**Hand-over after the customer visit: rolling toy robot**

The customer is a toy brand that sells through its own web shop. It wants a gift for children from three years: a battery toy robot that stands upright, rolls about the floor, turns away from what it bumps into, flashes and plays music. Most of its returns are toys that arrive broken or get stuck against the furniture.

- Volume: 100,000 a year.
- Size with the arms down: at most 290 mm high, 170 mm wide and 100 mm deep, to suit the gift box. Mass: at most 500 g with batteries.
- Power: 4.5 V from ordinary supermarket batteries, about 2.4 W on average, and two hours of play from a fresh set.
- Driving: 0.1 to 0.25 m/s on hard indoor floors. It must get away from walls and chair legs without help.
- It stands on a 10 degree slope, even with its arms raised and no batteries in it.
- The child can set each arm anywhere from hanging to straight ahead, and it stays there.
- Five play functions, each started by one press. Lights in the head, chest and hands.
- Short knocks it must bear: a 50 N thumb push at eye level, a 30 N sideways pull on a hand, and 100 N from the batteries against their cover in a fall.
- It survives a one metre drop in its gift box.
- EN 71 and EN 62115 apply. The batteries can be reached only with a tool, and the fastener must stay with the toy.

The maker is a general toy factory with its own toolroom, injection and blow moulding, spraying, pad printing, sewing and assembly lines. Local suppliers do die casting, stampings, springs, turned parts, rubber, circuit boards, small motors and packaging.

The designer's answer:

**Getting away from a wall**

The hard part of this note is the wall. Sound, lamps and a nice face are familiar work, but a toy that pushes at a skirting board until its cells are flat comes back.

I weigh two drives. Two motors with a bumper switch can reverse and turn, but they need a second gear train, reversing electronics and a sensing skirt, and the second motor draws on the same cells. The other way is one motor on a vertical shaft, whose pinion turns a crown gear on the wheels' axle. The axle sits in a cage that is free to swivel. While the toy rolls, the wheels turn. When it is held, the pinion carries the whole cage round until the wheels find a free direction. I take the cage: one motor and no bumper switch.

It stands 8 mm ahead of the body's seam, 44 mm across, with two idlers 40.5 mm behind its axis. A 130-size motor runs at about 7000 rpm under load. Spur stages of 10:36, 10:36 and 10:24 and the crown's 10:16 make 49.8 to 1, so the axle turns at 141 rpm. On a fitted tyre of 22.7 mm that is 0.167 m/s.

Torque is ample. The motor's 0.7 mN m × 31.1 × 0.75 gives 16 mN m on the vertical shaft and 26 mN m on the axle before the crown's losses, or about 2.3 N at the floor. Plain rolling needs about 0.1 N.

Only one wheel is driven and has a tyre; the other runs free, so that the cage can swivel. The free wheel is bare and 21.7 mm across, so the tyre takes most of the load.

A free cage would wander, so it needs a preferred direction. A torsion spring's long leg lies on a heart-shaped cam on top of the cage. Wound up 110 degrees at 15 N mm a radian, it gives 29 N mm. The cam's flat ends 6 mm to one side of the cage's axis and 35 mm from the spring's, so it holds with 29 / 35 × 6 = 5 N mm, and friction in the thrust washer brings that to about 8. The tyre's thrust acts on the cage with a lever of 11 + 11.35 × 10/16 = 18.1 mm, so the cage leaves straight ahead at 0.44 N. The flank then asks about 12 N mm, or 0.66 N. The tyre carries about 2.1 N and grips with 1.7 N on a good floor, so it climbs, as long as the obstacle takes no load off the tyre.

**One seam, and where the cells go**

The shells could part left and right, but then the seam runs through face, chest window and keys. I part them front and rear. Head, body and arms are all pairs of white ABS halves with 1.6 mm walls and 1.5 degrees of draft. The head and body seams are stepped. At 100,000 a year these are injection moulded. The base screws' pilots run upward, across the draw, so each body half needs a slide.

AAA cells would be smaller, but at half an amp they give roughly an hour. AA cells give about 1.5 Ah at that current, so 1.5 / 0.54 = 2.8 hours. Three of them side by side need 43.5 by 50.5 mm. Beside the wheel housing the base has less than 30 mm, and behind it about 23 mm. They therefore lie across the back, 90 to 120 mm up. That raises the centre of mass, and the wide skirt has to make up for it.

The battery door hangs on two tabs and one screw, which a nylon washer keeps captive. Of the 100 N, about 25 N falls on each tab. At the tip of a 3.2 mm tab, 10 mm wide and 1.5 mm thick, that bends the root to about 21 MPa. Nine ribs make the door 2.8 times as stiff as its plain plate and keep the cells down.

**Hands that get pulled, faces that get pushed**

Each arm turns on a hollow stub, half on each arm shell. Its flange is trapped between the body halves, so no loose pivot can come out. An O-ring squeezed by a sixth holds the pose. The arm's own weight asks only about 6 mN m (17 g at 35 mm), and I expect 20 to 60 from the ring. The stub's weakest section is the ring's groove, 12.7 mm with an 8 mm bore: 30 N × 75 mm over 169 mm³ is 13 MPa. A lug behind the flange stops the swing at both ends and so protects the lamp's wires.

Visor and hands are clear ABS because they take the knocks. The chest window can be polystyrene, as its black surround stands 1.2 mm proud of the pane's studs. The ear caps are polystyrene too, and they stick out. A knock can break them into sharp splinters, so before release they must be changed to the visor's clear ABS, which costs a little more. Brow, surround, knee panels, thigh and forearm patches are black ABS, heat-staked through the shells. The brow's and surround's pegs also hold the panes.

Five blue keys sit in the belly. Each works a tactile switch 0.35 mm behind its stem, so that tolerances cannot hold a switch down.

**Small pieces and wires**

Gears, cage and thrust washer are acetal and greased; the shafts are 2 mm steel. Wheels are PP, battery contacts nickel-plated brass, stamped. Motor, speaker, lamps, switches, connectors, pins, O-rings and screws are bought.

The board stands behind the keys. A slide switch in the neck only gates a transistor that cuts the rail. A resettable fuse holds 1.1 A, and the sound chip is to stop the motor after 1 s over 0.6 A. Head wires pass through the neck, and hand wires through the shoulder stubs. The supply and motor leads have slack loops; the back can stand 60 mm off while plugged in.

**Building it**

The drive is built up on the cage, with the output gear pressed on while the shaft's lower end is open to an anvil. The closed gearbox goes on the base plate. Arms and head are closed first, then laid into the open front half and plugged in. The base follows, then the back with six screws, two more base screws, cells and door. For service, the same screws open it.

**Against the note**

- Size: met. 260 mm high, 151.6 mm over the elbow discs, about 89 mm from brow to speaker grille.
- Mass: met on estimate. I estimate 360 g with cells; it could come out near 410 g.
- 4.5 V and 2.4 W: met on estimate, 0.54 A × 4.5 V = 2.4 W. Two hours of play: about 2.8 expected, to be tested.
- Speed: met by calculation at 4.5 V, 0.167 m/s, and 0.22 m/s even at the motor's no-load speed; to be tested on tired cells.
- Leaving walls: missed on these sums in a steady push, and the weakest point. With the arms down the brow meets the wall first, about 215 mm up; with raised arms the hands do, 134 mm up. Both lift load off the tyre. A steady push then finds only about 0.4 N of grip at the brow, short of the 0.44 N that leaves the flat, and 0.56 N at the hands, short of the flank's 0.66 N. It relies on the bounce and on sliding along the wall. A slippery floor or a dry cam makes it worse. A chair leg met head-on touches the brow first too, so the miss covers chair legs as well. Before release the skirt needs a low front bumper, carried right across the middle, that meets walls and chair legs before the brow does, within the 100 mm of depth, and the cage needs a softer centring spring for raised arms. Whether the robot then leaves walls and chair legs and still runs straight has to be tested. The model doesn't have the changes yet: it still has no low front bumper, the stiffer centring spring and polystyrene ear caps.
- Slope of 10 degrees: I estimate that it tips at 11.5 with raised arms and no cells, a thin margin. To be tested, as is whether the cage swivels on the slope and lets it roll. The softer spring makes that likelier: it has to yield below the hands' 0.56 N, while the robot with its cells pulls downhill with 3.5 N × sin 10° = 0.61 N. Rolling friction takes up to 0.1 N off that, so it is close, but the cage may well swivel. How far the robot then rolls must be worked out before release; if it doesn't come to rest, the cage needs a catch that holds it while the motor is off. The test counts only with that spring fitted.
- Arms: 90 degrees of swing, met; holding the pose, to be tested.
- Five functions and lights: five keys and seven lamps are there, two of the lamps in the hands; the functions are to be tested once the sound chip is programmed.
- 50 N at eye level: I expect about 60 N before the neck gives, a thin margin. 30 N at a hand: about 39 N, limited by the arm. 100 N on the door: about 170 N. All to be tested, and only for short knocks; a load that stays on should be no more than half.
- Drop: to be tested, with the ear caps my first worry.
- EN 71 and EN 62115: to be tested. Tool access and captive screw: met.

design.py (build123d, millimetres) builds the pieces and their assembly, and ends with product, the parts list, where each made piece names the folder of its shop programs. Part 1 of 3:

FILE: design.py
"""Bump-and-go toy robot with lights and music: moulded shells on a swivelling wheel cage."""
import math
from bisect import bisect
from functools import cache
from itertools import accumulate

from build123d import *


# ---- Shells. They part at y = 0; the face looks to -y.
FRONT, REAR = -1, 1
WALL = 1.6
DRAFT = 1.5
PIN_DRAFT, CORE_DRAFT = 0.7, 0.6  # bosses, wells and ribs; pegs and small holes
PLAY = 0.2
LIP = 1.2  # height of the stepped seam
LIP_STEP = {FRONT: 0.8, REAR: 0.68}  # from the skin to the front's tongue and to the rear's rebate
PAST = 1.5  # a lofted half runs this far past the seam until it is trimmed
BED = 0.06  # gap under a piece of trim


def centred(n, *rows):
    """Rows (z, half width, front depth, rear depth) of a body on the centre line; n: 2 is an ellipse, 4 nearly square."""
    return tuple((z, -half, half, front, rear, n, 0) for z, half, front, rear in rows)


def beside(n, *rows):
    """Rows (z, from x, to x, front depth, rear depth[, slope across]) of a body to one side."""
    return tuple((*row[:5], n, row[5] if len(row) > 5 else 0) for row in rows)


# ---- Head
CHIN_Z = 156.5
HELMET = centred(2.1, (CHIN_Z, 23, 18, 18), (158, 28, 23, 22.5), (160.5, 32.5, 27.5, 26.5), (165, 37, 32.5, 31), (170, 40.8, 36.3, 35), (181, 45.6, 41, 40), (192, 47.3, 43.2, 42.3),
                 (202, 47.4, 43.5, 43), (212, 46.3, 42.4, 42), (220, 44.3, 40.3, 40), (227, 41.3, 37.3, 37), (235.5, 35.7, 32, 32), (244, 27.5, 24, 24), (249, 18.5, 16, 16), (251.5, 10, 8.5, 8.5), (252.3, 4, 3, 3))
CREST = centred(4, (217, 7, 30, 38), (220, 8, 30, 42), (227.5, 8, 31.5, 39.3), (230.5, 8, 35.6, 38), (233.5, 9.3, 36, 36.2), (238, 9.6, 34, 33), (244, 9.5, 28.5, 28), (250, 8.8, 20.5, 20.5), (254, 7.2, 12, 12), (256, 4.5, 4, 4))
FIN = centred(3, (239, 3.5, 26, 26), (245, 4, 29.5, 24), (250, 4.2, 25.5, 21.8), (255, 3.9, 17.5, 16), (258.5, 2.6, 9.5, 9), (260, 1.2, 3.5, 3.5))
BUMP = beside(3, (227, 20, 26, 19, 28), (230, 18.5, 27.5, 19, 31.5), (234.5, 18, 27.7, 21, 29), (238, 17.6, 27.8, 26.5, 26.5), (242, 17.4, 28, 25.5, 22.5), (246, 17.6, 27.4, 19, 16), (248.3, 19.3, 25.8, 11, 9), (249.2, 21, 24, 4, 4))
EAR_Z = 200.5
EAR_RIM_D, EAR_RIM_X = 39, 49.8
EAR_D, EAR_TIP_X = 31.5, 58.8
EAR_STUD_D, EAR_STUD_PITCH, EAR_STUD_RINGS = 2.4, 3.7, 3
LENS_Z, LENS_Y = 238.5, -36.6  # the forehead lamp and the face of its oval boss
LENS_BOSS, LENS_RING, LENS_RING_HIGH = (4.6, 6.4), (3.7, 5.2), 0.6  # half axes
# Outlines are corners (x, z[, bow of the edge to the next corner]), anticlockwise from the front.
VISOR = ((-38.2, 196.4, 7.8), (38.2, 196.4), (38.4, 207.3, 6.3), (-38.4, 207.3))
VISOR_EDGE, VISOR_EDGE_DEEP = ((-40, 195, 0.9), (-7, 186.9), (0, 185.2), (7, 186.9, 0.9), (40, 195), (40, 205), (-40, 205)), 0.6  # the skin steps down to the visor
BROW = ((-43.3, 206.3, -9.3), (43.3, 206.3), (40.7, 216, 11.8), (-40.7, 216))
BROW_SEAT, BROW_HIGH = 1.2, 2.8
NOSE = centred(2, (172, 20, 35.8, 5), (178, 21, 39.9, 5), (184, 22, 42.5, 5), (191, 22, 44.4, 5))  # the low ridge under the visor
MOUTH = ((-8, 163), (8, 163), (10.2, 175.2, -0.8), (-10.2, 175.2))
MOUTH_RIBS = 4
BAND = ((-44.5, 196), (44.5, 196), (44.5, 206), (-44.5, 206))  # raised across the back, from ear to ear
NAPE = ((-9, 171), (9, 171), (18, 192), (-18, 192))
NAPE_PANEL, NAPE_STUD_Z, NAPE_STUD_D = ((-6, 173.5), (6, 173.5), (10, 185), (-10, 185)), 180.5, 6
CREST_RIB = ((-3, 220.5), (3, 220.5), (3, 240), (-3, 240))  # the fin runs on down the back
GRILLE_D, GRILLE_RING, GRILLE_HOLES, GRILLE_HOLE_D = 28, 9, 8, 2.2

# ---- Body
SOLE_Z = 3.5
NECK_TOP = CHIN_Z - PLAY
NECK = centred(2, (140, 25.6, 21, 21), (NECK_TOP, 25, 20.4, 20.4))
CHEST = centred(3.3, (104, 22, 28, 25), (106.5, 28.5, 34.5, 30), (109.5, 35.5, 37.3, 32), (113.5, 41, 38.3, 32.8), (119, 43.1, 38.6, 33), (127, 43.2, 38.2, 32.8), (135, 43.2, 36, 31.5),
                (143, 43.2, 31, 27.5), (149, 43.1, 23, 19), (153, 42.4, 14, 11.5), (155.2, 39.5, 6, 5))
BELLY = centred(2.6, (70, 9, 24, 20), (72, 17, 31.5, 26), (75.5, 29, 34.3, 30), (80, 36.6, 35.6, 31), (85, 38.9, 36.4, 31.3), (93, 39.8, 37, 31.4), (102, 40.2, 36.6, 31.3), (112, 40, 35, 30.5), (120, 37, 31, 27))
COLLAR = beside(3, (140, 29.5, 33.5, 26, 18), (143.5, 28, 35, 28.6, 18), (149, 26.6, 35.6, 22.6, 14), (153.5, 26.4, 36.2, 14.2, 9), (156, 28.5, 34.5, 5, 4))
HIP = beside(2.6, (50, -16, 42, 31.3, 28.8), (70, -16, 41.8, 31, 28.5), (79, -16, 40, 30.2, 27.8), (87, -15, 36.8, 28, 26), (92, -12, 30, 22, 20))
THIGH = beside(2.6, (14, -12, 47, 40.4, 38.4), (20, -12, 46.9, 40.3, 38.3), (35, -12, 46.2, 39.3, 37.2, 0.08), (50, -12, 45.2, 37.5, 35.2, 0.2), (61.5, -12, 44.3, 36, 33.5, 0.27),
               (64, -11, 43, 34.8, 32.3, 0.27), (66.5, -8, 39, 30.5, 28, 0.27))
CALF = beside(2.6, (12, 16, 54.2, 31.5, 30), (21, 16, 54, 30.8, 29.3), (35, 18, 52.7, 26.3, 25), (47, 20, 49.5, 20, 19), (51.5, 22, 47.6, 16, 15), (54.5, 26, 41, 9, 9))
SKIRT = beside(2.6, (-2, -14, 55.8, 43.8, 41.8), (8, -14, 56, 44, 42), (17.5, -14, 56, 44, 42), (19.4, -13.5, 55.5, 43.5, 41.5), (20.3, -12.3, 54.9, 42.2, 40.2))
SURROUND = ((0, 145.3), (14, 145.1), (25.5, 143), (32, 136.5), (33.7, 128), (31.3, 119.8), (24, 116), (16, 118.7), (8, 124), (0, 125.9))  # right half of a smooth outline
SURROUND_WIDE, SURROUND_HIGH = 4.2, 2.4
PAD_Z = 99.3
KEY_UPPER = ((1.4, 107.2, -1.7), (7.8, 100.2), (17, 100.2), (18.8, 105.3, 2.6), (1.4, 119.8))
KEY_LOWER = ((1.4, 80.6, 4.4), (18.6, 98.4), (7.8, 98.4, -1.7), (1.4, 91.4))
KEY_CENTRE_D, KEY_FACE_Y = 12.4, -41
BELT_PLATE, BELT_PLATE_HIGH = ((11.5, 68), (25, 68), (25, 80), (11.5, 77)), 1.6
PATCH = ((17.8, 47.2), (32.4, 48.9, 0.5), (29.3, 58.6, 0.6), (17.8, 56.3))
PATCH_EYE, PATCH_EYE_D = (24.6, 52.8), 5.6
KNEE = ((15.8, 30, 0.5), (38.6, 30.2), (40.8, 45.6, -0.8), (10.2, 43.2))
KNEE_RIBS, KNEE_SEAT = 5, 1.0
SHIN, SHIN_HIGH = ((-6, 15), (37.6, 15), (38.6, 28.6), (14.8, 28.4), (8.5, 42.8), (-6, 42.2)), 2  # a guard that stands proud round the knee panel
PATCH_LEDGE = ((17.6, 45.7), (32.8, 47.5), (32.7, 48.7), (17.6, 46.9))
PIT_Z, PIT_D = (68.5, 17.5), 1.8  # two pits on the centre line

# ---- Arms. Heights count from the shoulder axis, with the arm hanging.
SHOULDER_Z, ARM_POSE, ARM_SWING = 134, 25, 90
ARM_ROOT_X, WRIST_X, WRIST_Z = 43.7, 61.6, -47
SHOULDER = beside(3.5, (-20.5, 33, 50, 3, 3), (-18, 33, 54, 9, 9), (-13.5, 33, 62, 13, 13), (-10, 33, 70, 14.6, 14.6), (-5, 33, 74.4, 15.7, 15.7), (3, 33, 75, 16, 16, 0.02), (10, 33, 74.6, 14.6, 14.6, 0.08),
                  (16, 33, 72.8, 11, 11, 0.13), (19.5, 33, 69.5, 6.5, 6.5, 0.15), (20.8, 33, 65, 2.5, 2.5, 0.15))
UPPER_ARM = beside(3, (-29, 50.6, 73.4, 10.9, 10.9), (-3, 48.6, 73.7, 12, 12))
FOREARM = beside(2.8, (-45, 52.5, 70.5, 8.5, 8.5), (-43.5, 50.2, 72.6, 10.8, 10.8), (-39, 48.4, 73.6, 12.3, 12.3), (-32, 47, 74.4, 13.3, 13.3), (-26, 48, 75.1, 13.3, 13.3), (-23.5, 49.6, 74.6, 12.5, 12.5), (-21.5, 52.5, 71.5, 9.5, 9.5))
CUFF = beside(2.3, (WRIST_Z, 52, 71.2, 9.2, 9.2), (-46.2, 51.3, 71.9, 9.9, 9.9), (-41, 51.3, 71.9, 9.9, 9.9))
ELBOW_TAB = ((57.5, -24), (62, -24), (62, -18), (57.5, -18))
ELBOW_PIT, ELBOW_DISC_Z, ELBOW_DISC_D, ELBOW_DISC_X = (59.75, -19.6), -27.5, 10, 75.8
FOREARM_PATCH = ((56.8, -41), (64, -41), (64.5, -26.8), (54.6, -26.8))
FOREARM_RIBS = 6
CAP = {FRONT: ((40, 6, 0.4), (56, 7.8, 2), (66, 17.5), (66, 30), (40, 30)), REAR: ((40, 13.5, 0.2), (58, 15, 0.6), (66, 17.5), (66, 30), (40, 30))}
CAP_HIGH, CAP_SUNK = 0.2, 1.1  # the cap lies in a recess of the shoulder
PALM = beside(2.5, (-70, 57, 72.5, 3, 3), (-65.5, 54.6, 74.6, 6.6, 6.6), (-58, 52.3, 74.8, 8.8, 8.8), (-52, 51.8, 72.8, 9.2, 9.2), (WRIST_Z - PLAY, 52.8, 70.4, 8.2, 8.2))
FINGER = beside(2.3, (0, -1.2, 1.2, 1.2, 1.2), (1.2, -2.8, 2.8, 3, 3), (4, -3.7, 3.7, 4.6, 4.6), (10, -3.9, 3.9, 6.4, 6.4), (16, -3, 3, 6, 6))
FINGER_TIPS = ((57.8, -73.8), (64.3, -75.2), (70.8, -72.4))
THUMB = beside(2.3, (-70.5, 49, 51.4, 1.2, 1.2), (-69.3, 47.6, 53, 3, 3), (-66, 47.2, 54.2, 4.3, 4.3), (-59, 48.6, 57, 5.4, 5.4), (-53, 51.4, 58, 5, 5), (-51, 54, 58, 3, 3))
HAND_PLATE = ((54.5, -56.5, 0.8), (69, -56.5), (68, -48.5), (55.5, -48.5))

# ---- Screws, pegs and lamps
SCREW_D, SCREW_L = 2.3, 8  # tapping screws
PILOT_D, CLEAR_D, HEAD_ROOM_D, BOSS_D = 1.85, 2.6, 5.2, 4.6
HEAD_SINK, WELL_WALL, PILOT_SINK = 2.2, 1.2, 1.0
# A shell's screws: x, z, and the y at which the front's boss meets the rear's well
HEAD_SCREWS = ((0, 246, -14), (-35, 177, -11), (35, 177, -11))
BODY_SCREWS = tuple((s * x, z, y) for x, z, y in ((33.5, 146, -7), (33, 60, -15), (44.5, 29, -14)) for s in (-1, 1))
ARM_SCREWS = ((64, 5, 0), (66.5, -33.5, 0))
PEG_D, PEG_HOLE_D, PEG_L, STAKE_D, STAKE_H, SWELL_L = 2.2, 2.35, 5, 3.8, 0.8, 2.5  # heat-staked pegs of the black trim
PANE_PEG_L = {HELMET: 1, CHEST: 2.4}  # so much longer where they also hold a pane
BROW_PEGS = ((-22, 219), (0, 221.5), (22, 219))
SURROUND_PEGS = ((-23.7, 118.2), (23.7, 118.2), (-14, 143), (14, 143))
KNEE_PEGS, PATCH_PEGS = ((19, 37), (31.5, 38)), ((21.2, 51), (27.4, 54.6))
FOREARM_PEGS, CAP_PEGS, HAND_PEGS = ((59.8, -30.2), (60.2, -37.4)), (50, 58), ((58.5, -58), (68.5, -59.5))
LAMP = {3: (3.8, 4.2), 5: (5.8, 7.6)}  # leaded LEDs: flange diameter, height of the dome over the flange
PANE = (WALL + 0.1, WALL + 1.5)  # visor and window lie between these depths under the skin
VISOR_PANE = ((-39.3, 194.6), (-29.5, 180.5), (29.5, 180.5), (39.3, 194.6), (38, 214, 12), (-38, 214))
VISOR_SCREWS = ((-25, 186, -26.7), (25, 186, -26.7))  # they hold the visor's lower edge, as the brow's pegs hold its upper one
VISOR_LAMP_Z, CHEST_LAMP_Z = 201.5, 135.5
DIAMOND, DIAMOND_GAP, DIAMOND_HIGH = (5.2, 6), 0.9, 0.3
EAR_POCKET = (43.2, 45, 47.9)  # x of the head's room and of both sides of the groove for the ear's flange
EAR_FLAT = EAR_D / 2 + 0.4  # a flat on the flange keeps the cap from turning
SPEAKER_Y = 36.2  # its rim
# The closed head is laid into the body like an arm; its flange is shallow behind, where the switch stands.
NECK_SPIGOT, NECK_FLANGE = centred(2, (153.6, 17, 11, 6.2), (159, 17, 11, 6.2)), centred(2, (152.4, 20, 14, 8.1), (NECK_TOP - WALL - 0.15, 20, 14, 8.1))
NECK_BORE, NECK_HOLE = centred(2, (150, 15.4, 9.4, 4.6), (160, 15.4, 9.4, 4.6)), centred(2, (152, 17.2, 11.2, 6.4), (158, 17.2, 11.2, 6.4))
NECK_RIB_X, NECK_RIB_TOP = (16.5, 23), 165  # ribs that tie the spigot to the helmet's wall
WRIST_WAIST = ((-48.5, 7.7), (-47.4, 7.4), (-46.8, 6.65), (-46.2, 6.5), (-45.6, 6.65), (-45.1, 7.2), (-44.3, 7.5))  # z and half width; it blends into palm and flange
WRIST_SPIGOT, WRIST_HOLE = (beside(2, *((z, WRIST_X - half - play, WRIST_X + half + play, half + play - 1.2, half + play - 1.2) for z, half in WRIST_WAIST)) for play in (0, PLAY))
WRIST_TOP, WRIST_BORE = -43.6, 6
WRIST_FLANGE = beside(2, *((z, WRIST_X - 8, WRIST_X + 8, 7, 7) for z in (WRIST_Z + WALL + 0.15, WRIST_TOP)))

# ---- Shoulder joint
STUB_D, STUB_BORE, STUB_FLANGE_D, STUB_END_X = 15, 8, 18.5, 33
TAIL_D, TAIL_BORE = 10, 5  # the pivot's inner end
ROOT_WALL = 3  # the arm's wall that carries the pivot
SEAT_X, BEARING_X, FLANGE_X = 39.8, (34, 35.4), (38, 39.5)
RING_X, RING_BORE, RING_CORD, RING_GROOVE_D = 41.5, 12.5, 1.5, 12.7  # the O-ring is squeezed by a sixth
LUG_X, LUG_R, LUG_HALF, STOP_T = 35.7, 12.5, 4, 2.4  # lug, stops and pivot bear 30 N at the fingertips with room to spare

# ---- Keys and board
KEY_CROWN, KEY_CROWN_Z = (55, 140), 110  # radii of the keys' face, across and upward
KEY_SEAT_Y, KEY_STEM_Y, KEY_WALL = -30, -27.8, 1.1
KEY_FLOAT, TACT_TRAVEL = 0.35, 0.25  # the float keeps tolerances from holding a switch down
KEY_TRAVEL = KEY_FLOAT + TACT_TRAVEL
KEY_STEMS = {"centre": (0, PAD_Z), "upper": (8.8, 109.3), "lower": (8.6, 90.5)}
TACT_W, TACT_H, TACT_BODY_H, TACT_BUTTON_D = 6, 5, 3.5, 3.5  # tactile switch 6 x 6 x 5, surface mount
BOARD_W, BOARD_H, BOARD_T, BOARD_SCREW_X = 56, 35, 1.6, 24.5
BOARD_Y = KEY_STEM_Y + KEY_FLOAT + TACT_H
BOARD_SCREWS = ((BOARD_SCREW_X, PAD_Z, BOARD_Y), (-BOARD_SCREW_X, PAD_Z, BOARD_Y))
SOCKETS = {"supply": (4, 5.5, -14.2), "motor": (3, -5.5, -14.2), "head": (10, 0, 14.4), "chest": (2, 20, 14), "left hand": (2, 20, 7.5), "right hand": (2, -20, 7.5)}  # JST PH: poles, x, z from the pad's centre; only the lamps' plugs are alike
SOCKET_PITCH, SOCKET_W, SOCKET_H, PLUG_H, PLUG_GRIP = 2, 4.5, 6, 8, 0.04
SWITCH_Y, SWITCH_Z = 13.5, 151.3
SWITCH_BODY, SWITCH_LEVER, SWITCH_TRAVEL, SWITCH_SCREW_X = (10.6, 5.8, 5.1), (3, 10), 3, 7.5  # slide switch SS-12F15

# ---- Battery bay for three AA cells (14.5 x 50.5 at most)
CELL_D, CELL_L, CELL_PITCH, CELL_Y, CELL_Z = 14.3, 50.3, 15, 26.3, 105
CELLS = ((1, CELL_Z + CELL_PITCH), (-1, CELL_Z), (1, CELL_Z - CELL_PITCH))  # the way that plus points, z
BAY_HALF, BAY_BOTTOM, BAY_TOP, BAY_FLOOR_Y, BAY_RIM_Y = 28.3, 72.8, 130.3, 18.9, 37
BAY = ((-BAY_HALF, BAY_BOTTOM), (BAY_HALF, BAY_BOTTOM), (BAY_HALF, BAY_TOP), (-BAY_HALF, BAY_TOP))
DOOR_Y, DOOR_SCREW_Z, DOOR_TAB_X, DOOR_TAB_W, DOOR_TAB_L = BAY_RIM_Y - WALL, 77, 15, 10, 3.2
DOOR_RIBS, DOOR_RIB_H, PARTITION_Z = range(-24, 25, 6), 1.6, CELL_Z - 1.5 * CELL_PITCH
DOOR_BOSS_Y, KEEPER_T = 33, 0.5
CONTACT_T, CONTACT_W, CONTACT_H, TAG_W, TAG_L = 0.4, 10, 14.8, 3, 6
CONTACT_X = BAY_HALF - CONTACT_T
DIMPLE_D, DIMPLE_H = 2.6, 0.6
CONTACT_BARB = ((0, 9.5), (0.2, 11.5), (0, 11.7))  # (out, up) on both edges; it bites into the slot
CONTACTS = ((1, CELL_Z + CELL_PITCH, 1), (-1, CELL_Z + CELL_PITCH / 2, 2), (1, CELL_Z - CELL_PITCH / 2, 2), (-1, CELL_Z - CELL_PITCH, 1))  # side, z, cells served
SPRING_D, SPRING_WIRE, SPRING_FREE, SPRING_L = 4.8, 0.45, 9, 2 * CONTACT_X - DIMPLE_H - CELL_L

# ---- Base and drive
PLATE_TOP = SOLE_Z + WALL
TURN_Y, CAGE_D, HOUSING_D = -8, 44, 46.6
BASE_SCREWS = ((-30, -37.2), (30, -37.2), (-11.5, 35.2), (11.5, 35.2))
BASE_BOSS_Z = SOLE_Z + HEAD_SINK + 1.5
IDLER_X, IDLER_Y, IDLER_D, IDLER_W, IDLER_PIN_L = 23.5, 32.5, 12, 5, 10
SHAFT_D, RUN_D, MESH_RUN_D, SEAT_D, PRESS_D = 2, 2.2, 2.12, 2.08, 1.95  # steel shafts, and the moulded holes of wheels, of gears, that locate and that grip
WHEEL_D, WHEEL_W, WHEEL_X, WHEEL_WEB, RIM_D, AXLE_L = 22, 5, 11, 1.3, 18, 35
TYRE_BORE = 17.2  # as moulded; stretched over the rim, the tyre grows past WHEEL_D
FREE_WHEEL_D = 21.7  # bare and smaller, so that the one tyre bears most of the turntable's load; the cage rocks onto it in its play
AXLE_Z = WHEEL_D / 2
HUB_L, HUB_PLAY = 5.35, 0.15  # the crown mesh pushes the drive wheel's hub against its bearing
AXLE_BEARING_X = WHEEL_X - WHEEL_W / 2 + HUB_L + HUB_PLAY
COVER_Z, CAGE_Z, CAGE_TOP, COLLAR_D, CAGE_SCREW_Y = 2.2, 3.7, 24.5, 8, 15
CROWN_RELIEF = 0.4  # in the cage's cover, under the gate mark on the crown gear's rim
WASHER_D, WASHER_T = 12, 1
HOUSING_RIM = 0.8  # the wheel housing stands this proud of the sole
BOX_Z, BOX_FLOOR, BOX_TOP, LID_TOP = 31.3, 32.8, 43.3, 44.9
BOX = ((-12.5, -17), (24.5, -17), (24.5, 22.5), (-12.5, 22.5))
BOX_SCREWS, POST_X = ((18.8, -11.3), (-6.8, 16.8)), 27.7
MODULE, PINION, WHEEL_TEETH, OUTPUT_TEETH, SHIFT, BACKLASH = 0.5, 10, 36, 24, 0.3, 0.15
TIP_ROOM = 0.2  # between a tooth's tip and the root that it meets, more than the bearings' play
CROWN_MODULE, CROWN_TEETH = 0.7, 16
CROWN_X = CROWN_MODULE * PINION / 2
OUTPUT_AT = (0, TURN_Y)
SECOND_AT = (0, TURN_Y + MODULE * (PINION + OUTPUT_TEETH) / 2)
FIRST_AT = (MODULE * (PINION + WHEEL_TEETH) / 2, SECOND_AT[1])
MOTOR_AT = (FIRST_AT[0], FIRST_AT[1] + MODULE * (PINION + WHEEL_TEETH) / 2)
OUTPUT_Z, SECOND_Z, FIRST_Z, FACE = 33.1, 37.2, 40.4, 2.5  # undersides of the three wheels and their face width
SHAFT_Z, DRIVE_PINION_H, MOTOR_PINION_H, GEAR_PIN_L = 16.6, 4, 4.4, 16
# A heart cam on the cage, on which the long leg of a torsion spring lies: its flat holds the cage straight ahead and its flanks bring it back there.
CAM_FLAT, CAM_CLIMB, CAM_FALL, CAM_WALL, CAM_TOP = 7.6, 6, 2.7, 1.2, 28  # from the axis to the flat; each flank's lift for a radian
COIL_AT, COIL_POST_D, COIL_SWING = (20, 16), 5.6, 25  # the cam's nose lifts the long leg by so many degrees
COIL_WIRE, COIL_R, COIL_PITCH, COIL_Z, COIL_LEGS, COIL_PRELOAD = 0.7, 3.6, 0.72, 25.6, (8.5, 38), 110  # 15 N mm a radian, wound up by so many degrees
COIL_PLAY, LEG_RIB = 0.05, (12.4, 19.5, 7, 8.2)  # above and below the long leg; from x to x and y to y, the rib that keeps it down on the cam
MOTOR_D, MOTOR_FLATS, MOTOR_L, MOTOR_CAP, MOTOR_BOSS_D, MOTOR_SHAFT_L = 20.1, 15.1, 25, 5, 6.1, 9  # size 130
SPEAKER_D, SPEAKER_H, SPEAKER_RIM, SPEAKER_GASKET, SPEAKER_TRAY, SPEAKER_FLOOR, SPEAKER_CUP = 36, 5.5, 2.4, 0.7, 3, 29, 16
MOTOR_TAB_X, SPEAKER_TAG_R, LAMP_LEG_X, LAMP_LEG_L = 6.6, 11.2, 1.25, 4


# ================= Sculpted bodies =================
def faired(rows, count=300):
    """Many rows on curves that pass through the given ones and never overshoot them."""
    steps = [math.hypot(b[0] - a[0], max(abs(v - u) for u, v in zip(a[1:5], b[1:5]))) for a, b in zip(rows, rows[1:])]
    rates = [[(v - u) / h for u, v in zip(a, b)] for a, b, h in zip(rows, rows[1:], steps)]
    slopes = [rates[0], *([2 * p * q / (p + q) if p * q > 0 else 0 for p, q in zip(a, b)] for a, b in zip(rates, rates[1:])), rates[-1]]
    starts, out = [0, *accumulate(steps)], []
    for i in range(count + 1):
        k = min(bisect(starts, s := starts[-1] * i / count), len(steps)) - 1
        t, h = (s - starts[k]) / steps[k], steps[k]
        out.append([(1 + 2 * t) * (1 - t) ** 2 * a + t * (1 - t) ** 2 * h * p + t * t * (3 - 2 * t) * b + t * t * (t - 1) * h * q for a, b, p, q in zip(rows[k], rows[k + 1], slopes[k], slopes[k + 1])])
    return out


def walled(fine, wall):
    """The rows that lie a wall further in, or further out if the wall is negative."""
    reach, way, out = abs(wall), math.copysign(1, wall), []
    low, high = fine[0][0] + wall * (1 if wall > 0 else 0.7), fine[-1][0] - wall * (1 if wall > 0 else 0.7)
    for row in fine[::2]:
        z = low + (high - low) * (row[0] - fine[0][0]) / (fine[-1][0] - fine[0][0])
        near = [(r, math.sqrt(max(reach ** 2 - (r[0] - z) ** 2, 0))) for r in fine if abs(r[0] - z) <= reach + 1e-6] or [(row, reach)]
        x0, x1, front, rear = (sign * way * min(way * sign * r[i] - rise for r, rise in near) for i, sign in ((1, -1), (2, 1), (3, 1), (4, 1)))
        if x1 - x0 > 1.8 and min(front, rear) > 0.3:
            out.append([z, x0, x1, front, rear, *row[5:]])
    return out


def stations(fine, count):
    """The rows to loft through, at even steps along the outline: a loft through few or uneven ones bulges."""
    run = [0, *accumulate(math.hypot(b[0] - a[0], max(abs(v - u) for u, v in zip(a[1:5], b[1:5]))) for a, b in zip(fine, fine[1:]))]
    for i in range(count + 1):
        k = min(bisect(run, s := run[-1] * i / count), len(fine) - 1) - 1
        yield [a + (b - a) * (s - run[k]) / (run[k + 1] - run[k]) for a, b in zip(fine[k], fine[k + 1])]


@cache
def unit_outline(n):
    """Thirteen evenly spaced points on half a superellipse of size 1, and their spacing."""
    fine = [(math.copysign(abs(math.cos(t)) ** (2 / n), math.cos(t)), round(math.sin(t), 12) ** (2 / n)) for t in (k * math.pi / 400 for k in range(401))]
    run = [0, *accumulate(math.dist(a, b) for a, b in zip(fine, fine[1:]))]
    spots = [(min(bisect(run, s := run[-1] * k / 12), 400) - 1, s) for k in range(13)]
    return [[a + (b - a) * (s - run[i]) / (run[i + 1] - run[i]) for a, b in zip(fine[i], fine[i + 1])] for i, s in spots], run[-1] / 12


def half_section(row, side, drop):
    """One half of a body's outline at a row. It leans in from the seam for draft, and drops by so much for each millimetre of depth."""
    z, x0, x1, front, rear, n, tilt = row
    depth, half, (unit, step) = (front if side == FRONT else rear) + PAST, (x1 - x0) / 2, unit_outline(round(n, 2))
    lean = min(math.tan(math.radians(DRAFT)) * depth, 0.4 * half)
    points = [Vector(x0 + half + x, side * y, z + tilt * x - drop * y) for x, y in (((half - lean * v) * u, depth * v - PAST) for u, v in unit)]
    ways = [Vector(-lean, way * side * depth, -tilt * lean - way * drop * depth) * step for way in (1, -1)]
    return Wire([Edge.make_spline(points, ways, parameters=list(range(13)), scale=False), Edge.make_line(points[-1], points[0])])


@cache
def form(rows, side, wall=0.0):
    """The front or rear half of a smooth body; with a wall, the room in it; with a negative one, the half grown by as much."""
    fine, middle, half = faired(rows), (rows[-1][0] + rows[0][0]) / 2, (rows[-1][0] - rows[0][0]) / 2
    through = stations(walled(fine, wall) if wall else fine, 24 if len(rows) > 2 else 1)
    return Solid.make_loft([half_section(row, side, math.tan(math.radians(DRAFT)) * (row[0] - middle) / half) for row in through])


def shifted(rows, x, z):
    return tuple((r[0] + z, r[1] + x, r[2] + x, *r[3:]) for r in rows)


def skin_y(solid, x, z, side=FRONT):
    """Where a body's outside lies at a place (x, z)."""
    return side * max(side * point.Y for point, _ in solid.find_intersection_points(Axis((x, 0, z), (0, 1, 0))))


def block(x0, x1, y0, y1, z0, z1):
    return Solid.make_box(abs(x1 - x0), abs(y1 - y0), abs(z1 - z0), Plane((min(x0, x1), min(y0, y1), min(z0, z1))))


def pair(shape):
    return [shape, shape.mirror(Plane.YZ)]


def grown(corners, grow):
    """The corners of an outline that lies so much further out."""
    ends = [(Vector(*a[:2]), Vector(*b[:2]), a[2] if len(a) > 2 else 0) for a, b in zip(corners, corners[1:] + corners[:1])]
    normal = lambda a, b, bow, way: (b - a).normalized().rotate(Axis.Z, -90 + way * 2 * math.degrees(math.atan(2 * bow / (b - a).length)))
    normals = [(normal(*ends[k - 1], 1), normal(*ends[k], -1)) for k in range(len(ends))]
    points = [end[0] + (m + n) * (grow / (1 + m.dot(n))) for end, (m, n) in zip(ends, normals)]
    radii = [bow and (b - a).length ** 2 / 8 / bow + bow / 2 + grow for a, b, bow in ends]
    return [(p.X, p.Y, r and r - math.copysign(math.sqrt(r ** 2 - (q - p).length ** 2 / 4), r)) for p, q, r in zip(points, points[1:] + points[:1], radii)]


def outline(corners, radius=1.0, grow=0.0):
    """A face of lines and arcs with rounded corners."""
    corners = grown(corners, grow)
    with BuildSketch() as face:
        with BuildLine():
            for a, b in zip(corners, corners[1:] + corners[:1]):
                SagittaArc(a[:2], b[:2], -a[2]) if a[2] else Line(a[:2], b[:2])
        make_face()
        if radius:
            fillet(face.vertices(), radius)
    return face.face()


def drawn(corners, start, end, radius=1.0, grow=0.0, draft=DRAFT, plane=Plane.XY):
    """An outline drawn along z from start to end; it narrows on the way by the draft."""
    if not draft:
        return Solid.extrude(plane.offset(start) * outline(corners, radius, grow), plane.z_dir * (end - start))
    less = abs(end - start) * math.tan(math.radians(draft))
    return Solid.make_loft([plane.offset(at) * outline(corners, radius, g).outer_wire() for at, g in ((start, grow), (end, grow - less))], True)


def prism(corners, y0, y1, radius=1.0, grow=0.0, draft=DRAFT):
    """The same for an outline in x and z, from y0 to y1."""
    return drawn(corners, -y0, -y1, radius, grow, draft, Plane.XZ)


def layer(rows, side, corners, high, low=BED, radius=1.0, grow=0.0, edge=0.0):
    """What lies between two heights over a body, inside an outline in x and z; its top edge may be rounded."""
    deep = max(row[3 if side == FRONT else 4] for row in rows) + abs(high) + 1
    with BuildPart() as pad:
        add(form(rows, side, -high) & prism(corners, side * deep / 8, side * deep, radius, grow + deep * 0.008, PIN_DRAFT))
        if edge:
            fillet(pad.faces().sort_by(Axis.Y)[0 if side == FRONT else -1].edges(), edge)
        add(form(rows, side, -low), mode=Mode.SUBTRACT)
    return pad.part.solid()


def box_corners(x0, x1, z0, z1):
    return (x0, z0), (x1, z0), (x1, z1), (x0, z1)


def flipped(corners):
    """An outline's mirror image."""
    back = corners[::-1]
    return tuple((-a[0], a[1], *b[2:]) for a, b in zip(back, back[1:] + back[:1]))


def stripes(corners, count, gap):
    """A four-cornered outline divided into ribs that lie one above another."""
    (a, b, c, d), low, top = (Vector(*p[:2]) for p in corners), (*corners[0], 0)[2], -(*corners[2], 0)[2]
    part = gap / 2 / (d - a).length
    for k in range(count):
        s, t = k / count + part, (k + 1) / count - part
        p, q, r, u = a + (d - a) * s, b + (c - b) * s, b + (c - b) * t, a + (d - a) * t
        yield (p.X, p.Y, low + (top - low) * s), (q.X, q.Y), (r.X, r.Y, -low - (top - low) * t), (u.X, u.Y)


def goggle(grow):
    """The chest window's smooth outline."""
    curve = Edge.make_spline([Vector(*p) for p in (*SURROUND[::-1], *((-x, z) for x, z in SURROUND[1:-1]))], periodic=True)
    spots = [curve.position_at(k / 28) + curve.tangent_at(k / 28).cross(Vector(0, 0, 1)) * grow for k in range(28)]
    return Wire([Edge.make_spline(spots, periodic=True, parameters=list(range(29)))])


def goggle_prism(grow, draft=0.2):
    return Solid.make_loft([Plane.XZ.offset(15) * goggle(grow + draft), Plane.XZ.offset(45) * goggle(grow - draft)], True)


# ================= Moulded features =================
def rod(start, end, d, draft=0.0):
    """A round pin of diameter d at its start, which widens by the draft toward its end."""
    way = Vector(end) - Vector(start)
    plane = Plane(start, z_dir=way)
    return Solid.make_cone(d / 2, d / 2 + way.length * math.tan(math.radians(draft)), way.length, plane) if draft else Solid.make_cylinder(d / 2, way.length, plane)


def rod_y(x, z, y0, y1, d, draft=0.0):
    return rod((x, y0, z), (x, y1, z), d, draft)


def rod_z(x, y, z0, z1, d, draft=0.0):
    return rod((x, y, z0), (x, y, z1), d, draft)


def spun(profile, z=0.0):
    """A profile (x, radius) turned about a line along x at height z."""
    points = [(profile[0][0], 0), *profile, (profile[-1][0], 0)]
    return Solid.revolve(Face(Wire.make_polygon([(x, 0, z + r) for x, r in points])), 360, Axis((0, 0, z), (1, 0, 0)))


def beyond_x(x, side, draft):
    """All that lies further out than x, behind a face that leans outward with depth by the draft."""
    points = [(x - 3 * math.tan(math.radians(draft)), -3 * side, -100), (x + 60 * math.tan(math.radians(draft)), 60 * side, -100), (100, 60 * side, -100), (100, -3 * side, -100)]
    return Solid.extrude(Face(Wire.make_polygon(points)), (0, 0, 400))


def other_side(side):
    return block(-100, 100, 0, -60 * side, -100, 300)


def shell(hull, side, lipped=True):
    """A hollow half: the tongue of the stepped seam is on the front one, the rebate in the rear one."""
    with BuildPart() as half:
        add(hull(side, 0))
        add(other_side(side), mode=Mode.SUBTRACT)
        if lipped:
            seam = (hull(side, LIP_STEP[side]) - other_side(side)).faces().filter_by(Plane.XZ).sort_by(SortBy.AREA)[-1]
            extrude(seam, LIP + 0.1 * (side == REAR), dir=(0, 1, 0), mode=Mode.ADD if side == FRONT else Mode.SUBTRACT)
        add(hull(side, WALL), mode=Mode.SUBTRACT)
    return half.part


@cache
def outside(hull, side):
    return block(-100, 100, side, 60 * side, -100, 300) - hull(side, LIP_STEP[side])


def clipped(features, hull, side):
    """Bosses and ribs, ended inside the shell's wall."""
    return [(feature - outside(hull, side)).solids().sort_by(SortBy.VOLUME)[-1] for feature in features]


def bosses(screws):
    return [rod_y(x, z, y, -50, BOSS_D, PIN_DRAFT) for x, z, y in screws]


def pilots(screws, hull):
    """Core holes of the front's bosses, with a lead-in."""
    return [cut for x, z, y in screws for cut in (rod_y(x, z, y, skin_y(hull(FRONT, WALL), x, z) + 0.5, PILOT_D, -CORE_DRAFT), rod_y(x, z, y - 0.45, y + 0.1, PILOT_D - 0.1, 40))]


def wells(screws):
    return [rod_y(x, z, y - PILOT_SINK, 50, HEAD_ROOM_D + 2 * WELL_WALL - 0.2, PIN_DRAFT) for x, z, y in screws]


def well_bores(screws):
    """Room for head and driver, the screw's hole, and the socket that centres the boss."""
    return [cut for x, z, y in screws for cut in (rod_y(x, z, y + WALL, 50, HEAD_ROOM_D, PIN_DRAFT), rod_y(x, z, y - 0.5, y + 2 * WALL, CLEAR_D), rod_y(x, z, y, y - 2 * PILOT_SINK, BOSS_D + 0.2, 8))]


@cache
def peg_seats(rows, places):
    """Each peg's x, z, the skin's y and the y of the flat that its head is staked on."""
    return [(x, z, y, y + PEG_L + PANE_PEG_L.get(rows, 0)) for x, z in places for y in [round(skin_y(form(rows, FRONT), x, z), 1)]]


def pegs(rows, places, high, staked):
    """Pegs on the back of a piece of trim: with their heads and swollen to fill their holes, or as moulded and longer by as much."""
    tail = (STAKE_H * STAKE_D ** 2 + SWELL_L * PEG_HOLE_D ** 2) / (PEG_D - 0.1) ** 2 - SWELL_L
    stems = [(rod_y(x, z, y - 6, seat + (STAKE_H / 2 if staked else tail), PEG_D + 0.15, -CORE_DRAFT) & form(rows, FRONT, -high / 2)).solid() for x, z, y, seat in peg_seats(rows, places)]
    return stems + [rod_y(x, z, seat, seat + run, d) for x, z, _, seat in peg_seats(rows, places) for run, d in ((STAKE_H, STAKE_D), (-SWELL_L, PEG_HOLE_D)) if staked]


def peg_sockets(rows, places, depth):
    return [(rod_y(x, z, seat, y - 6, BOSS_D, PIN_DRAFT) & form(rows, FRONT, depth)).solid() for x, z, y, seat in peg_seats(rows, places)]


def peg_holes(rows, places):
    return [rod_y(x, z, y - 6, seat + 1, PEG_HOLE_D - 0.16, CORE_DRAFT) for x, z, y, seat in peg_seats(rows, places)]


def both(places):
    return tuple((s * x, z) for x, z in places for s in (1, -1))


# ================= Head =================
@cache
def head_hull(side, wall):
    """The helmet's half as one solid, a wall inside its skin."""
    rim, face = EAR_RIM_D / 2 - wall, EAR_RIM_X - wall
    with BuildPart() as hull:
        add(form(HELMET, side, wall))
        add([form(CREST, side, wall), *pair(form(BUMP, side, wall))])
        add(form(FIN, side, wall))
        if wall < WALL:
            add(pair((spun(((38, rim + 0.4), (face - 1.2, rim), (face - 0.4, rim - 0.8), (face, EAR_D / 2 - 1)), EAR_Z) - other_side(side).moved(Pos(0, -side * PAST, 0))).solid()))
        else:
            add(pair(beyond_x(EAR_POCKET[0], side, -DRAFT)), mode=Mode.SUBTRACT)  # the wall that carries the ear's lamp
        if not wall:
            add(form(NECK_SPIGOT, side))
            add(form(NECK_FLANGE, side))
    return hull.part.solid()


def head_openings(side):
    """Seats in the seam: the neck, and on each side the ear's lamp, flange and dome."""
    room, inner, outer = EAR_POCKET
    flange = EAR_D / 2 + 1.8
    ear = spun(((room - 2, 1.55), (inner - 0.3, 1.55), (inner + 1.1, flange), (outer - 0.1, flange), (outer + 0.1, EAR_D / 2 + PLAY), (EAR_RIM_X + 2, EAR_D / 2 + PLAY)), EAR_Z)
    return [form(NECK_BORE, side), *pair((ear & block(0, 60, -EAR_FLAT - PLAY, 30, 0, 300)).solid())]


def neck_ribs(side):
    """They stand on the helmet's floor, two on each side of the neck's bore and one before or behind it."""
    starts = ((0, NECK_BORE[0][3 if side == FRONT else 4] + 0.5), *both([(x, LIP + 0.3) for x in NECK_RIB_X]))
    return [prism(box_corners(x - 0.6, x + 0.6, CHIN_Z + 0.5, NECK_RIB_TOP), side * y, side * 40, 0, 0, -0.55) for x, y in starts]


def lens_seat_y():
    return LENS_Y - 1.2 + LAMP[5][1]


def make_helmet_front():
    with BuildPart() as helmet:
        add(shell(head_hull, FRONT))
        add(layer(HELMET, FRONT, BROW, BROW_SEAT, -LIP_STEP[FRONT], 0.8, 0.9))
        add((form(NOSE, FRONT) - form(HELMET, FRONT, LIP_STEP[FRONT])).solids().sort_by(Axis.Y)[0])
        add(layer(HELMET, FRONT, MOUTH, 0.7, -LIP_STEP[FRONT], 1.5, 0.5))
        add([layer(HELMET, FRONT, rib, 1.7, -0.4, 1.0, -0.1, 0.3) for rib in stripes(MOUTH, MOUTH_RIBS, 0.3)])
        with BuildSketch(Plane.XZ.offset(-LENS_Y)):  # oval boss round the forehead lamp
            with Locations((0, LENS_Z)):
                Ellipse(*LENS_BOSS)
        with BuildSketch(Plane.XZ.offset(-LENS_Y - 14)):
            with Locations((0, LENS_Z)):
                Ellipse(LENS_BOSS[0] + 0.5, LENS_BOSS[1] + 0.5)
        add((loft(mode=Mode.PRIVATE) - form(CREST, FRONT, LIP_STEP[FRONT])).solid())
        with BuildSketch(Plane.XZ.offset(-LENS_Y)):
            with Locations((0, LENS_Z)):
                Ellipse(*LENS_RING)
        extrude(amount=LENS_RING_HIGH)
        add(clipped([rod_y(0, LENS_Z, lens_seat_y(), -50, 7.6, PIN_DRAFT), *bosses(HEAD_SCREWS + VISOR_SCREWS), *neck_ribs(FRONT)], head_hull, FRONT))
        add([rod_y(0, LENS_Z, lens_seat_y() + 2, LENS_Y - 1, 5.28, -CORE_DRAFT), rod_y(0, LENS_Z, lens_seat_y(), lens_seat_y() + 8, LAMP[5][0] + 0.4, PIN_DRAFT), *pilots(HEAD_SCREWS + VISOR_SCREWS, head_hull)], mode=Mode.SUBTRACT)
        add(rod_y(0, LENS_Z, LENS_Y, LENS_Y - 1, 5, 35), mode=Mode.SUBTRACT)
        add(layer(HELMET, FRONT, VISOR_EDGE, 3, -VISOR_EDGE_DEEP), mode=Mode.SUBTRACT)
        add(prism(VISOR, -46, -10, 1.5, 0.2, PIN_DRAFT), mode=Mode.SUBTRACT)
        add([*peg_holes(HELMET, BROW_PEGS), *head_openings(FRONT)], mode=Mode.SUBTRACT)
        add(pair(block(EAR_POCKET[0] - 1, EAR_POCKET[1] + 0.6, -0.2, 2, EAR_Z - 2, EAR_Z + 2)), mode=Mode.SUBTRACT)  # the tongue stops at the ears' lamps
    return helmet.part


def make_helmet_rear():
    ring = [(GRILLE_RING * math.sin(a), EAR_Z + GRILLE_RING * math.cos(a)) for a in (2 * math.pi * k / GRILLE_HOLES for k in range(GRILLE_HOLES))]
    with BuildPart() as helmet:
        add(shell(head_hull, REAR))
        add(layer(HELMET, REAR, NAPE, 0.5, -LIP_STEP[REAR], 2))
        add(layer(HELMET, REAR, NAPE_PANEL, 1.2, -0.3, 1.5))
        add(((rod_y(0, NAPE_STUD_Z, 50, 30, NAPE_STUD_D, DRAFT) & form(HELMET, REAR, -1.8)) - form(HELMET, REAR, 1.1)).solid())
        add(layer(CREST, REAR, CREST_RIB, 1.0, -LIP_STEP[REAR], 1.5))
        add(layer(HELMET, REAR, BAND, 1.0, -0.3, 1.5))
        add(((rod_y(0, EAR_Z, 50, 30, GRILLE_D, DRAFT) & form(HELMET, REAR, -1.5)) - form(HELMET, REAR, 1.1)).solid())
        seat = rod_y(0, EAR_Z, SPEAKER_Y - 2.5, 50, SPEAKER_D + 3, PIN_DRAFT) - rod_y(0, EAR_Z, SPEAKER_Y, 30, SPEAKER_D + 0.3, DRAFT) - rod_y(0, EAR_Z, 50, 30, SPEAKER_D - 2 * SPEAKER_RIM, PIN_DRAFT)
        add(clipped([seat, *wells(HEAD_SCREWS), *neck_ribs(REAR)], head_hull, REAR))
        add([rod_y(x, z, SPEAKER_Y, 50, GRILLE_HOLE_D) for x, z in ((0, EAR_Z), *ring)], mode=Mode.SUBTRACT)
        add([*well_bores(HEAD_SCREWS), *head_openings(REAR)], mode=Mode.SUBTRACT)
    return helmet.part


def make_brow(staked=True):
    with BuildPart() as brow:
        add(layer(HELMET, FRONT, BROW, BROW_HIGH, BROW_SEAT + BED, 1.0))
        add(pegs(HELMET, BROW_PEGS, BROW_HIGH + BROW_SEAT, staked))
    return brow.part


def lamp_seat_y(rows, z, depth, size):
    """Where a lamp's flange rests behind a pane."""
    return round(skin_y(form(rows, FRONT, depth), 0, z), 1) + LAMP[size][1] + 1


def lamp_socket(rows, z, depth, size):
    seat = lamp_seat_y(rows, z, depth, size)
    return ((rod_y(0, z, seat, -50, size + 2.3, PIN_DRAFT) - rod_y(0, z, seat, -50, size + 0.22, -0.5)) & form(rows, FRONT, depth - 0.75)).solid()


def diamonds(field, middle, rows, depth):
    """The studs of a pane's diffusing pattern, on a face that lies so deep under the skin."""
    wide, high = DIAMOND
    x, z = wide / 2 - DIAMOND_GAP / 2, high / 2 - DIAMOND_GAP / 2
    centres = [((i + j % 2 / 2) * wide, middle + j * high / 2) for i in range(-7, 7) for j in range(-4, 5)]
    studs = [((u - x, v), (u, v - z), (u + x, v), (u, v + z)) for u, v in centres]
    bars = [Solid.extrude(Plane.XZ.offset(15) * Face(Wire.make_polygon(stud)), (0, -30, 0)) for stud in studs if all(field.is_inside(p) for p in stud)]
    return ((Compound(bars) & form(rows, FRONT, depth - DIAMOND_HIGH)) - form(rows, FRONT, depth + 0.7)).solids()


def make_visor():
    with BuildPart() as visor:
        add(layer(HELMET, FRONT, VISOR_PANE, -PANE[0], -PANE[1], 3))
        add(diamonds(outline(VISOR, 1.5, -0.4), VISOR_LAMP_Z, HELMET, PANE[0]))
        add([*peg_sockets(HELMET, BROW_PEGS, PANE[0] + 0.7), lamp_socket(HELMET, VISOR_LAMP_Z, PANE[1], 5)])
        add([(rod_y(x, z, y + WALL, -50, BOSS_D + 2.6, PIN_DRAFT) & form(HELMET, FRONT, PANE[0] + 0.7)).solid() for x, z, y in VISOR_SCREWS])  # cups that fit over the helmet's bosses
        add([cut for x, z, y in VISOR_SCREWS for cut in (rod_y(x, z, y, -50, BOSS_D + 0.3, PIN_DRAFT), rod_y(x, z, y - 1, y + 2 * WALL, CLEAR_D))], mode=Mode.SUBTRACT)
        add(peg_holes(HELMET, BROW_PEGS), mode=Mode.SUBTRACT)
    return visor.part


def ear_profile(wall):
    """A drum with a low dome, as a face through the axis; z counts from the back of the flange."""
    r, tip, drum = EAR_D / 2 - wall, EAR_TIP_X - EAR_POCKET[1] - 1.2 - wall, 6.2 - wall / 2
    with BuildSketch(Plane.XZ) as profile:
        with BuildLine():
            Polyline((0, tip), (0, 0), (r, 0), (r - 0.2, drum))
            RadiusArc((r - 0.2, drum), (0, tip), -((r - 0.2) ** 2 + (tip - drum) ** 2) / (2 * (tip - drum)))
        make_face()
        fillet(profile.vertices().sort_by(Axis.X)[-2], 3 - wall)
    return profile.sketch


def make_ear():
    with BuildPart() as ear:
        revolve(ear_profile(0), Axis.Z)
        studs = [rod_z(place.position.X, place.position.Y, 1, 20, EAR_STUD_D) for k in range(1, EAR_STUD_RINGS + 1) for place in PolarLocations(k * EAR_STUD_PITCH, 6 * k, 15)]
        add((Compound(studs) & revolve(ear_profile(-DIAMOND_HIGH), Axis.Z, mode=Mode.PRIVATE)).solids())  # pimples that scatter the light
        Cylinder(EAR_D / 2 + 1.5, 1.5, align=(Align.CENTER, Align.CENTER, Align.MIN))
        revolve(ear_profile(1.4), Axis.Z, mode=Mode.SUBTRACT)
        split(bisect_by=Plane.XZ.offset(EAR_FLAT), keep=Keep.BOTTOM)
    return ear.part


# ================= Body =================
def under_sole(side):
    """All below the skirt's rim, which rises from the seam for draft."""
    rise = math.tan(math.radians(0.6))
    points = [(-70, -3 * side, SOLE_Z - 3 * rise), (-70, 60 * side, SOLE_Z + 60 * rise), (-70, 60 * side, -10), (-70, -3 * side, -10)]
    return Solid.extrude(Face(Wire.make_polygon(points)), (140, 0, 0))


@cache
def body_hull(side, wall):
    """Neck, chest, belly and both legs as one solid, a wall inside the skin."""
    with BuildPart() as leg:
        for rows in (THIGH, CALF, SKIRT, HIP):
            add(form(rows, side, wall))
        if side == FRONT:
            add(form(THIGH, side, wall - SHIN_HIGH) & prism(SHIN, -16, -46, 2.2 - wall, 0.3 - wall, 1))
        split(bisect_by=Plane.YZ)
    with BuildPart() as hull:
        add(pair(leg.part.solid()))
        for rows in (BELLY, CHEST, NECK):
            add(form(rows, side, wall))
        if wall < WALL:
            add(under_sole(side), mode=Mode.SUBTRACT)
        if not wall:
            add(pair(form(COLLAR, side)))
    return hull.part.solid()

def shoulder_ribs(side):
    """The thickened seat, the inner bearing and the stop that this half has for the arm's lug."""
    low = SHOULDER_Z - LUG_R
    stop = (low, low + STOP_T, -LUG_HALF) if side == FRONT else (SHOULDER_Z + LUG_HALF + 0.05, SHOULDER_Z + LUG_HALF + STOP_T, STUB_FLANGE_D / 2 + 0.5)
    ribs = (SEAT_X, 43, low - 1, SHOULDER_Z + 10.5, 0), (*BEARING_X, low - 1, SHOULDER_Z + (7.6 if side == FRONT else 10.5), 0), (BEARING_X[0] + 0.7, 42, *stop)
    return [prism(box_corners(*rib[:4]), side * 40, rib[4], 0, (40 - abs(rib[4])) * math.tan(math.radians(0.6)), 0.6) for rib in ribs]


def body_openings(side):
    tail, seat = (TAIL_D + PLAY) / 2, (STUB_D + PLAY) / 2
    return [form(NECK_HOLE, side), *pair(spun(((STUB_END_X, tail), (FLANGE_X[0], tail), (FLANGE_X[0] + 0.5, seat), (46, seat)), SHOULDER_Z))]


def idler_ribs():
    """Ribs in the heel that lie over the idlers' pins: they carry the weight and shut the pins in."""
    z, reach = (IDLER_D + SHAFT_D) / 2, 12
    return [prism(box_corners(x - 0.65, x + 0.65, z, z + 8), IDLER_Y + reach, IDLER_Y - 2.5, 0, reach * math.tan(math.radians(0.6)), 0.6) for side in (1, -1) for x in (side * IDLER_X - 4, side * IDLER_X + 4)]


def base_bosses(side):
    """Blocks in the skirt that the base plate is screwed to."""
    return [prism(box_corners(x - 2.25, x + 2.25, BASE_BOSS_Z - 0.06, BASE_BOSS_Z + 8.5), y + side * 9, y - side * 2.4, 0.5, 0.08, PIN_DRAFT) for x, y in BASE_SCREWS if y * side > 0]


def base_pilots(side):
    return [rod_z(x, y, BASE_BOSS_Z - 1, BASE_BOSS_Z + 7.3, PILOT_D, -CORE_DRAFT) for x, y in BASE_SCREWS if y * side > 0]


KEY_OUTLINES = KEY_UPPER, flipped(KEY_UPPER), KEY_LOWER, flipped(KEY_LOWER)
KEY_GUIDE = ((0, 78.8, 5.2), (20.4, 99.3), (20.5, 105.6, 2.7), (0, 121.6, 2.7), (-20.5, 105.6), (-20.4, 99.3, 5.2))


def key_windows():
    return [*(prism(key, KEY_SEAT_Y + 0.5, -44, 1.4, PLAY, 0.6) for key in KEY_OUTLINES), rod_y(0, PAD_Z, KEY_SEAT_Y + 0.5, -44, KEY_CENTRE_D + 2 * PLAY, -0.6)]


def make_body_front():
    with BuildPart() as body:
        add(shell(body_hull, FRONT))
        add(pair(layer(THIGH, FRONT, KNEE, KNEE_SEAT, -LIP_STEP[FRONT], 1.4, 0.7)))
        add(pair(layer(THIGH, FRONT, PATCH_LEDGE, 1.6, -0.4, 0.4)))
        add([rod_y(0, z, y + 0.6, y - 1, PIT_D - 0.6, 20) for z in PIT_Z for y in [skin_y(body_hull(FRONT, 0), 0.1, z)]], mode=Mode.SUBTRACT)
        add(pair(layer(HIP, FRONT, BELT_PLATE, BELT_PLATE_HIGH, -LIP_STEP[FRONT], 0.8)))
        add(clipped([prism(KEY_GUIDE, -44, KEY_SEAT_Y, 1, 0.25, 1), *bosses(BODY_SCREWS + BOARD_SCREWS), *base_bosses(FRONT)], body_hull, FRONT))
        for rib in clipped(shoulder_ribs(FRONT), body_hull, FRONT):
            add(pair(rib))
        add([twin for socket in peg_sockets(THIGH, KNEE_PEGS + PATCH_PEGS, LIP_STEP[FRONT]) for twin in pair(socket)])
        add([twin for hole in peg_holes(THIGH, KNEE_PEGS + PATCH_PEGS) for twin in pair(hole)], mode=Mode.SUBTRACT)
        add([goggle_prism(-SURROUND_WIDE + 0.2, -0.2), *peg_holes(CHEST, SURROUND_PEGS), *key_windows()], mode=Mode.SUBTRACT)
        add([*pilots(BODY_SCREWS + BOARD_SCREWS, body_hull), *base_pilots(FRONT), *body_openings(FRONT)], mode=Mode.SUBTRACT)
    return body.part


def bay_pocket():
    return prism(BAY, BAY_RIM_Y + 8, BAY_FLOOR_Y, 1, (BAY_RIM_Y + 8 - BAY_FLOOR_Y) * math.tan(math.radians(0.6)), 0.6)


def door_tab_slots():
    return [prism(box_corners(x - DOOR_TAB_W / 2 - 0.4, x + DOOR_TAB_W / 2 + 0.4, BAY_TOP - 0.6, BAY_TOP + DOOR_TAB_L + 0.4), BAY_FLOOR_Y - 2 * WALL, DOOR_Y, 0, 0.35, 1) for x in (-DOOR_TAB_X, DOOR_TAB_X)]


def door_tab_hoods():
    """The walls round those slots, where they stand out of the back."""
    half = DOOR_TAB_W / 2 + 0.4 + WALL
    hoods = [prism(box_corners(x - half, x + half, BAY_TOP + 0.8, BAY_TOP + DOOR_TAB_L + 0.4 + WALL), CELL_Y, BAY_RIM_Y, 0.8, 0.2, 1) for x in (-DOOR_TAB_X, DOOR_TAB_X)]
    return [(hood - form(CHEST, REAR, 1)).solid() for hood in hoods]


def contact_length(cells):
    return CONTACT_W + CELL_PITCH * (cells - 1)


def contact_holders():
    """Pairs of slotted posts at the bay's ends; they also carry the door."""
    posts = []
    for way, z, cells in CONTACTS:
        half = contact_length(cells) / 2 - 0.03
        for up in (-1, 1):
            low, high = sorted((z + up * (half - 1), z + up * (half + 1.3)))
            post = prism(box_corners(CONTACT_X - 1.1, BAY_HALF + 0.9, low, high), BAY_FLOOR_Y - 0.5, DOOR_Y, 0, 0.04, 0.5) - block(CONTACT_X - 0.1, BAY_HALF + 2, 0, 50, z - half, z + half)
            posts.append(post.solid() if way > 0 else post.solid().mirror(Plane.YZ))
    return posts


def make_body_rear():
    switch_screws = both([(SWITCH_SCREW_X, SWITCH_Z)])
    slot = SWITCH_LEVER[0] / 2 + 0.3
    with BuildPart() as body:
        add(shell(body_hull, REAR))
        add(bay_walls())
        add(door_tab_hoods())
        add(bay_pocket(), mode=Mode.SUBTRACT)
        add(prism(box_corners(-BAY_HALF - 1, BAY_HALF + 1, PARTITION_Z - 1.6, PARTITION_Z), BAY_FLOOR_Y - 0.5, DOOR_Y, 0, 0, 0.6))
        add([prism(box_corners(-20, 20, z - 0.65, z + 0.65), BAY_FLOOR_Y - 0.5, BAY_FLOOR_Y + 4.5, 0, 0, 1) for z in (cell_z + CELL_PITCH / 2 for _, cell_z in CELLS)])  # a rib above each cell keeps it in line with its contacts
        add([*contact_holders(), rod_y(0, DOOR_SCREW_Z, DOOR_BOSS_Y, BAY_FLOOR_Y - 0.5, BOSS_D, PIN_DRAFT)])
        add(clipped([*wells(BODY_SCREWS), *base_bosses(REAR), *idler_ribs(), *(rod_y(x, z, SWITCH_Y, 30, 4.2, PIN_DRAFT) for x, z in switch_screws)], body_hull, REAR))
        for rib in clipped(shoulder_ribs(REAR), body_hull, REAR):
            add(pair(rib))
        add(pair(block(41.4, 42.6, -1, LIP + 0.25, SHOULDER_Z - 15, SHOULDER_Z + 12)), mode=Mode.SUBTRACT)  # the rebate runs on through the seats
        add([block(way * (BAY_HALF - 1.1), way * BAY_HALF, BAY_FLOOR_Y - 3, BAY_FLOOR_Y + 0.1, z - TAG_W / 2 - 0.3, z + TAG_W / 2 + 0.3) for way, z, cells in CONTACTS if cells == 1], mode=Mode.SUBTRACT)
        add([*door_tab_slots(), rod_y(0, DOOR_SCREW_Z, DOOR_BOSS_Y, BAY_FLOOR_Y, PILOT_D, -CORE_DRAFT)], mode=Mode.SUBTRACT)
        add(prism(box_corners(-slot - SWITCH_TRAVEL / 2, slot + SWITCH_TRAVEL / 2, SWITCH_Z - slot, SWITCH_Z + slot), SWITCH_Y, 26, 0.4, 0, 0), mode=Mode.SUBTRACT)
        add([rod_y(x, z, SWITCH_Y, SWITCH_Y + 5.1, 1.65, -CORE_DRAFT) for x, z in switch_screws], mode=Mode.SUBTRACT)
        add([*well_bores(BODY_SCREWS), *base_pilots(REAR), *body_openings(REAR)], mode=Mode.SUBTRACT)
    return body.part


def bay_walls():
    """The bay's box. It is widest where it passes through the skin, so that it draws both ways."""
    inside = prism(BAY, BAY_RIM_Y, BAY_FLOOR_Y - WALL, 2.6, WALL + 0.25, 0.6) & body_hull(REAR, LIP_STEP[REAR])
    outside = prism(BAY, BAY_FLOOR_Y - WALL, BAY_RIM_Y, 2.6, WALL + 0.5, 0.6) - body_hull(REAR, WALL - 0.4)
    return [inside.solid(), outside.solid()]


def make_door():
    floor = DOOR_BOSS_Y + KEEPER_T
    with BuildPart() as door:
        add(prism(BAY, DOOR_Y, BAY_RIM_Y, 1, -0.05, 2))
        add(rod_y(0, DOOR_SCREW_Z, floor, DOOR_Y + 0.5, HEAD_ROOM_D + 2.2, DRAFT))
        add([prism(box_corners(x - 0.5, x + 0.5, PARTITION_Z + 0.5, BAY_TOP - 1), DOOR_Y, DOOR_Y - DOOR_RIB_H, 0, 0, 1) for x in DOOR_RIBS])  # they stiffen the door and keep the cells down
        for x in (-DOOR_TAB_X, DOOR_TAB_X):  # tabs that reach under the hoods, close to the door's own plane
            top, low, tip = DOOR_Y - 0.1, DOOR_Y - DOOR_RIB_H, BAY_TOP + DOOR_TAB_L
            with BuildSketch(Plane.YZ.offset(x)):
                Polygon((DOOR_Y + 0.5, BAY_TOP - 3), (DOOR_Y + 0.5, BAY_TOP - 0.03), (top, BAY_TOP + 0.02), (top, tip - 0.6), (top - 0.4, tip), (low, tip - 0.05), (low, BAY_TOP - 2.9), align=None)
            extrude(amount=DOOR_TAB_W / 2, both=True)
        add([rod_y(0, DOOR_SCREW_Z, floor + 1.4, BAY_RIM_Y + 1, HEAD_ROOM_D, DRAFT), rod_y(0, DOOR_SCREW_Z, floor - 1, BAY_RIM_Y, CLEAR_D)], mode=Mode.SUBTRACT)
    return door.part


def make_surround(staked=True):
    with BuildPart() as surround:
        add(form(CHEST, FRONT, -SURROUND_HIGH) & (goggle_prism(0) - goggle_prism(-SURROUND_WIDE, -0.2)))
        fillet(surround.faces().sort_by(Axis.Y)[0].edges(), 1.3)
        add(form(CHEST, FRONT, -BED), mode=Mode.SUBTRACT)
        add(pegs(CHEST, SURROUND_PEGS, SURROUND_HIGH, staked))
    return surround.part
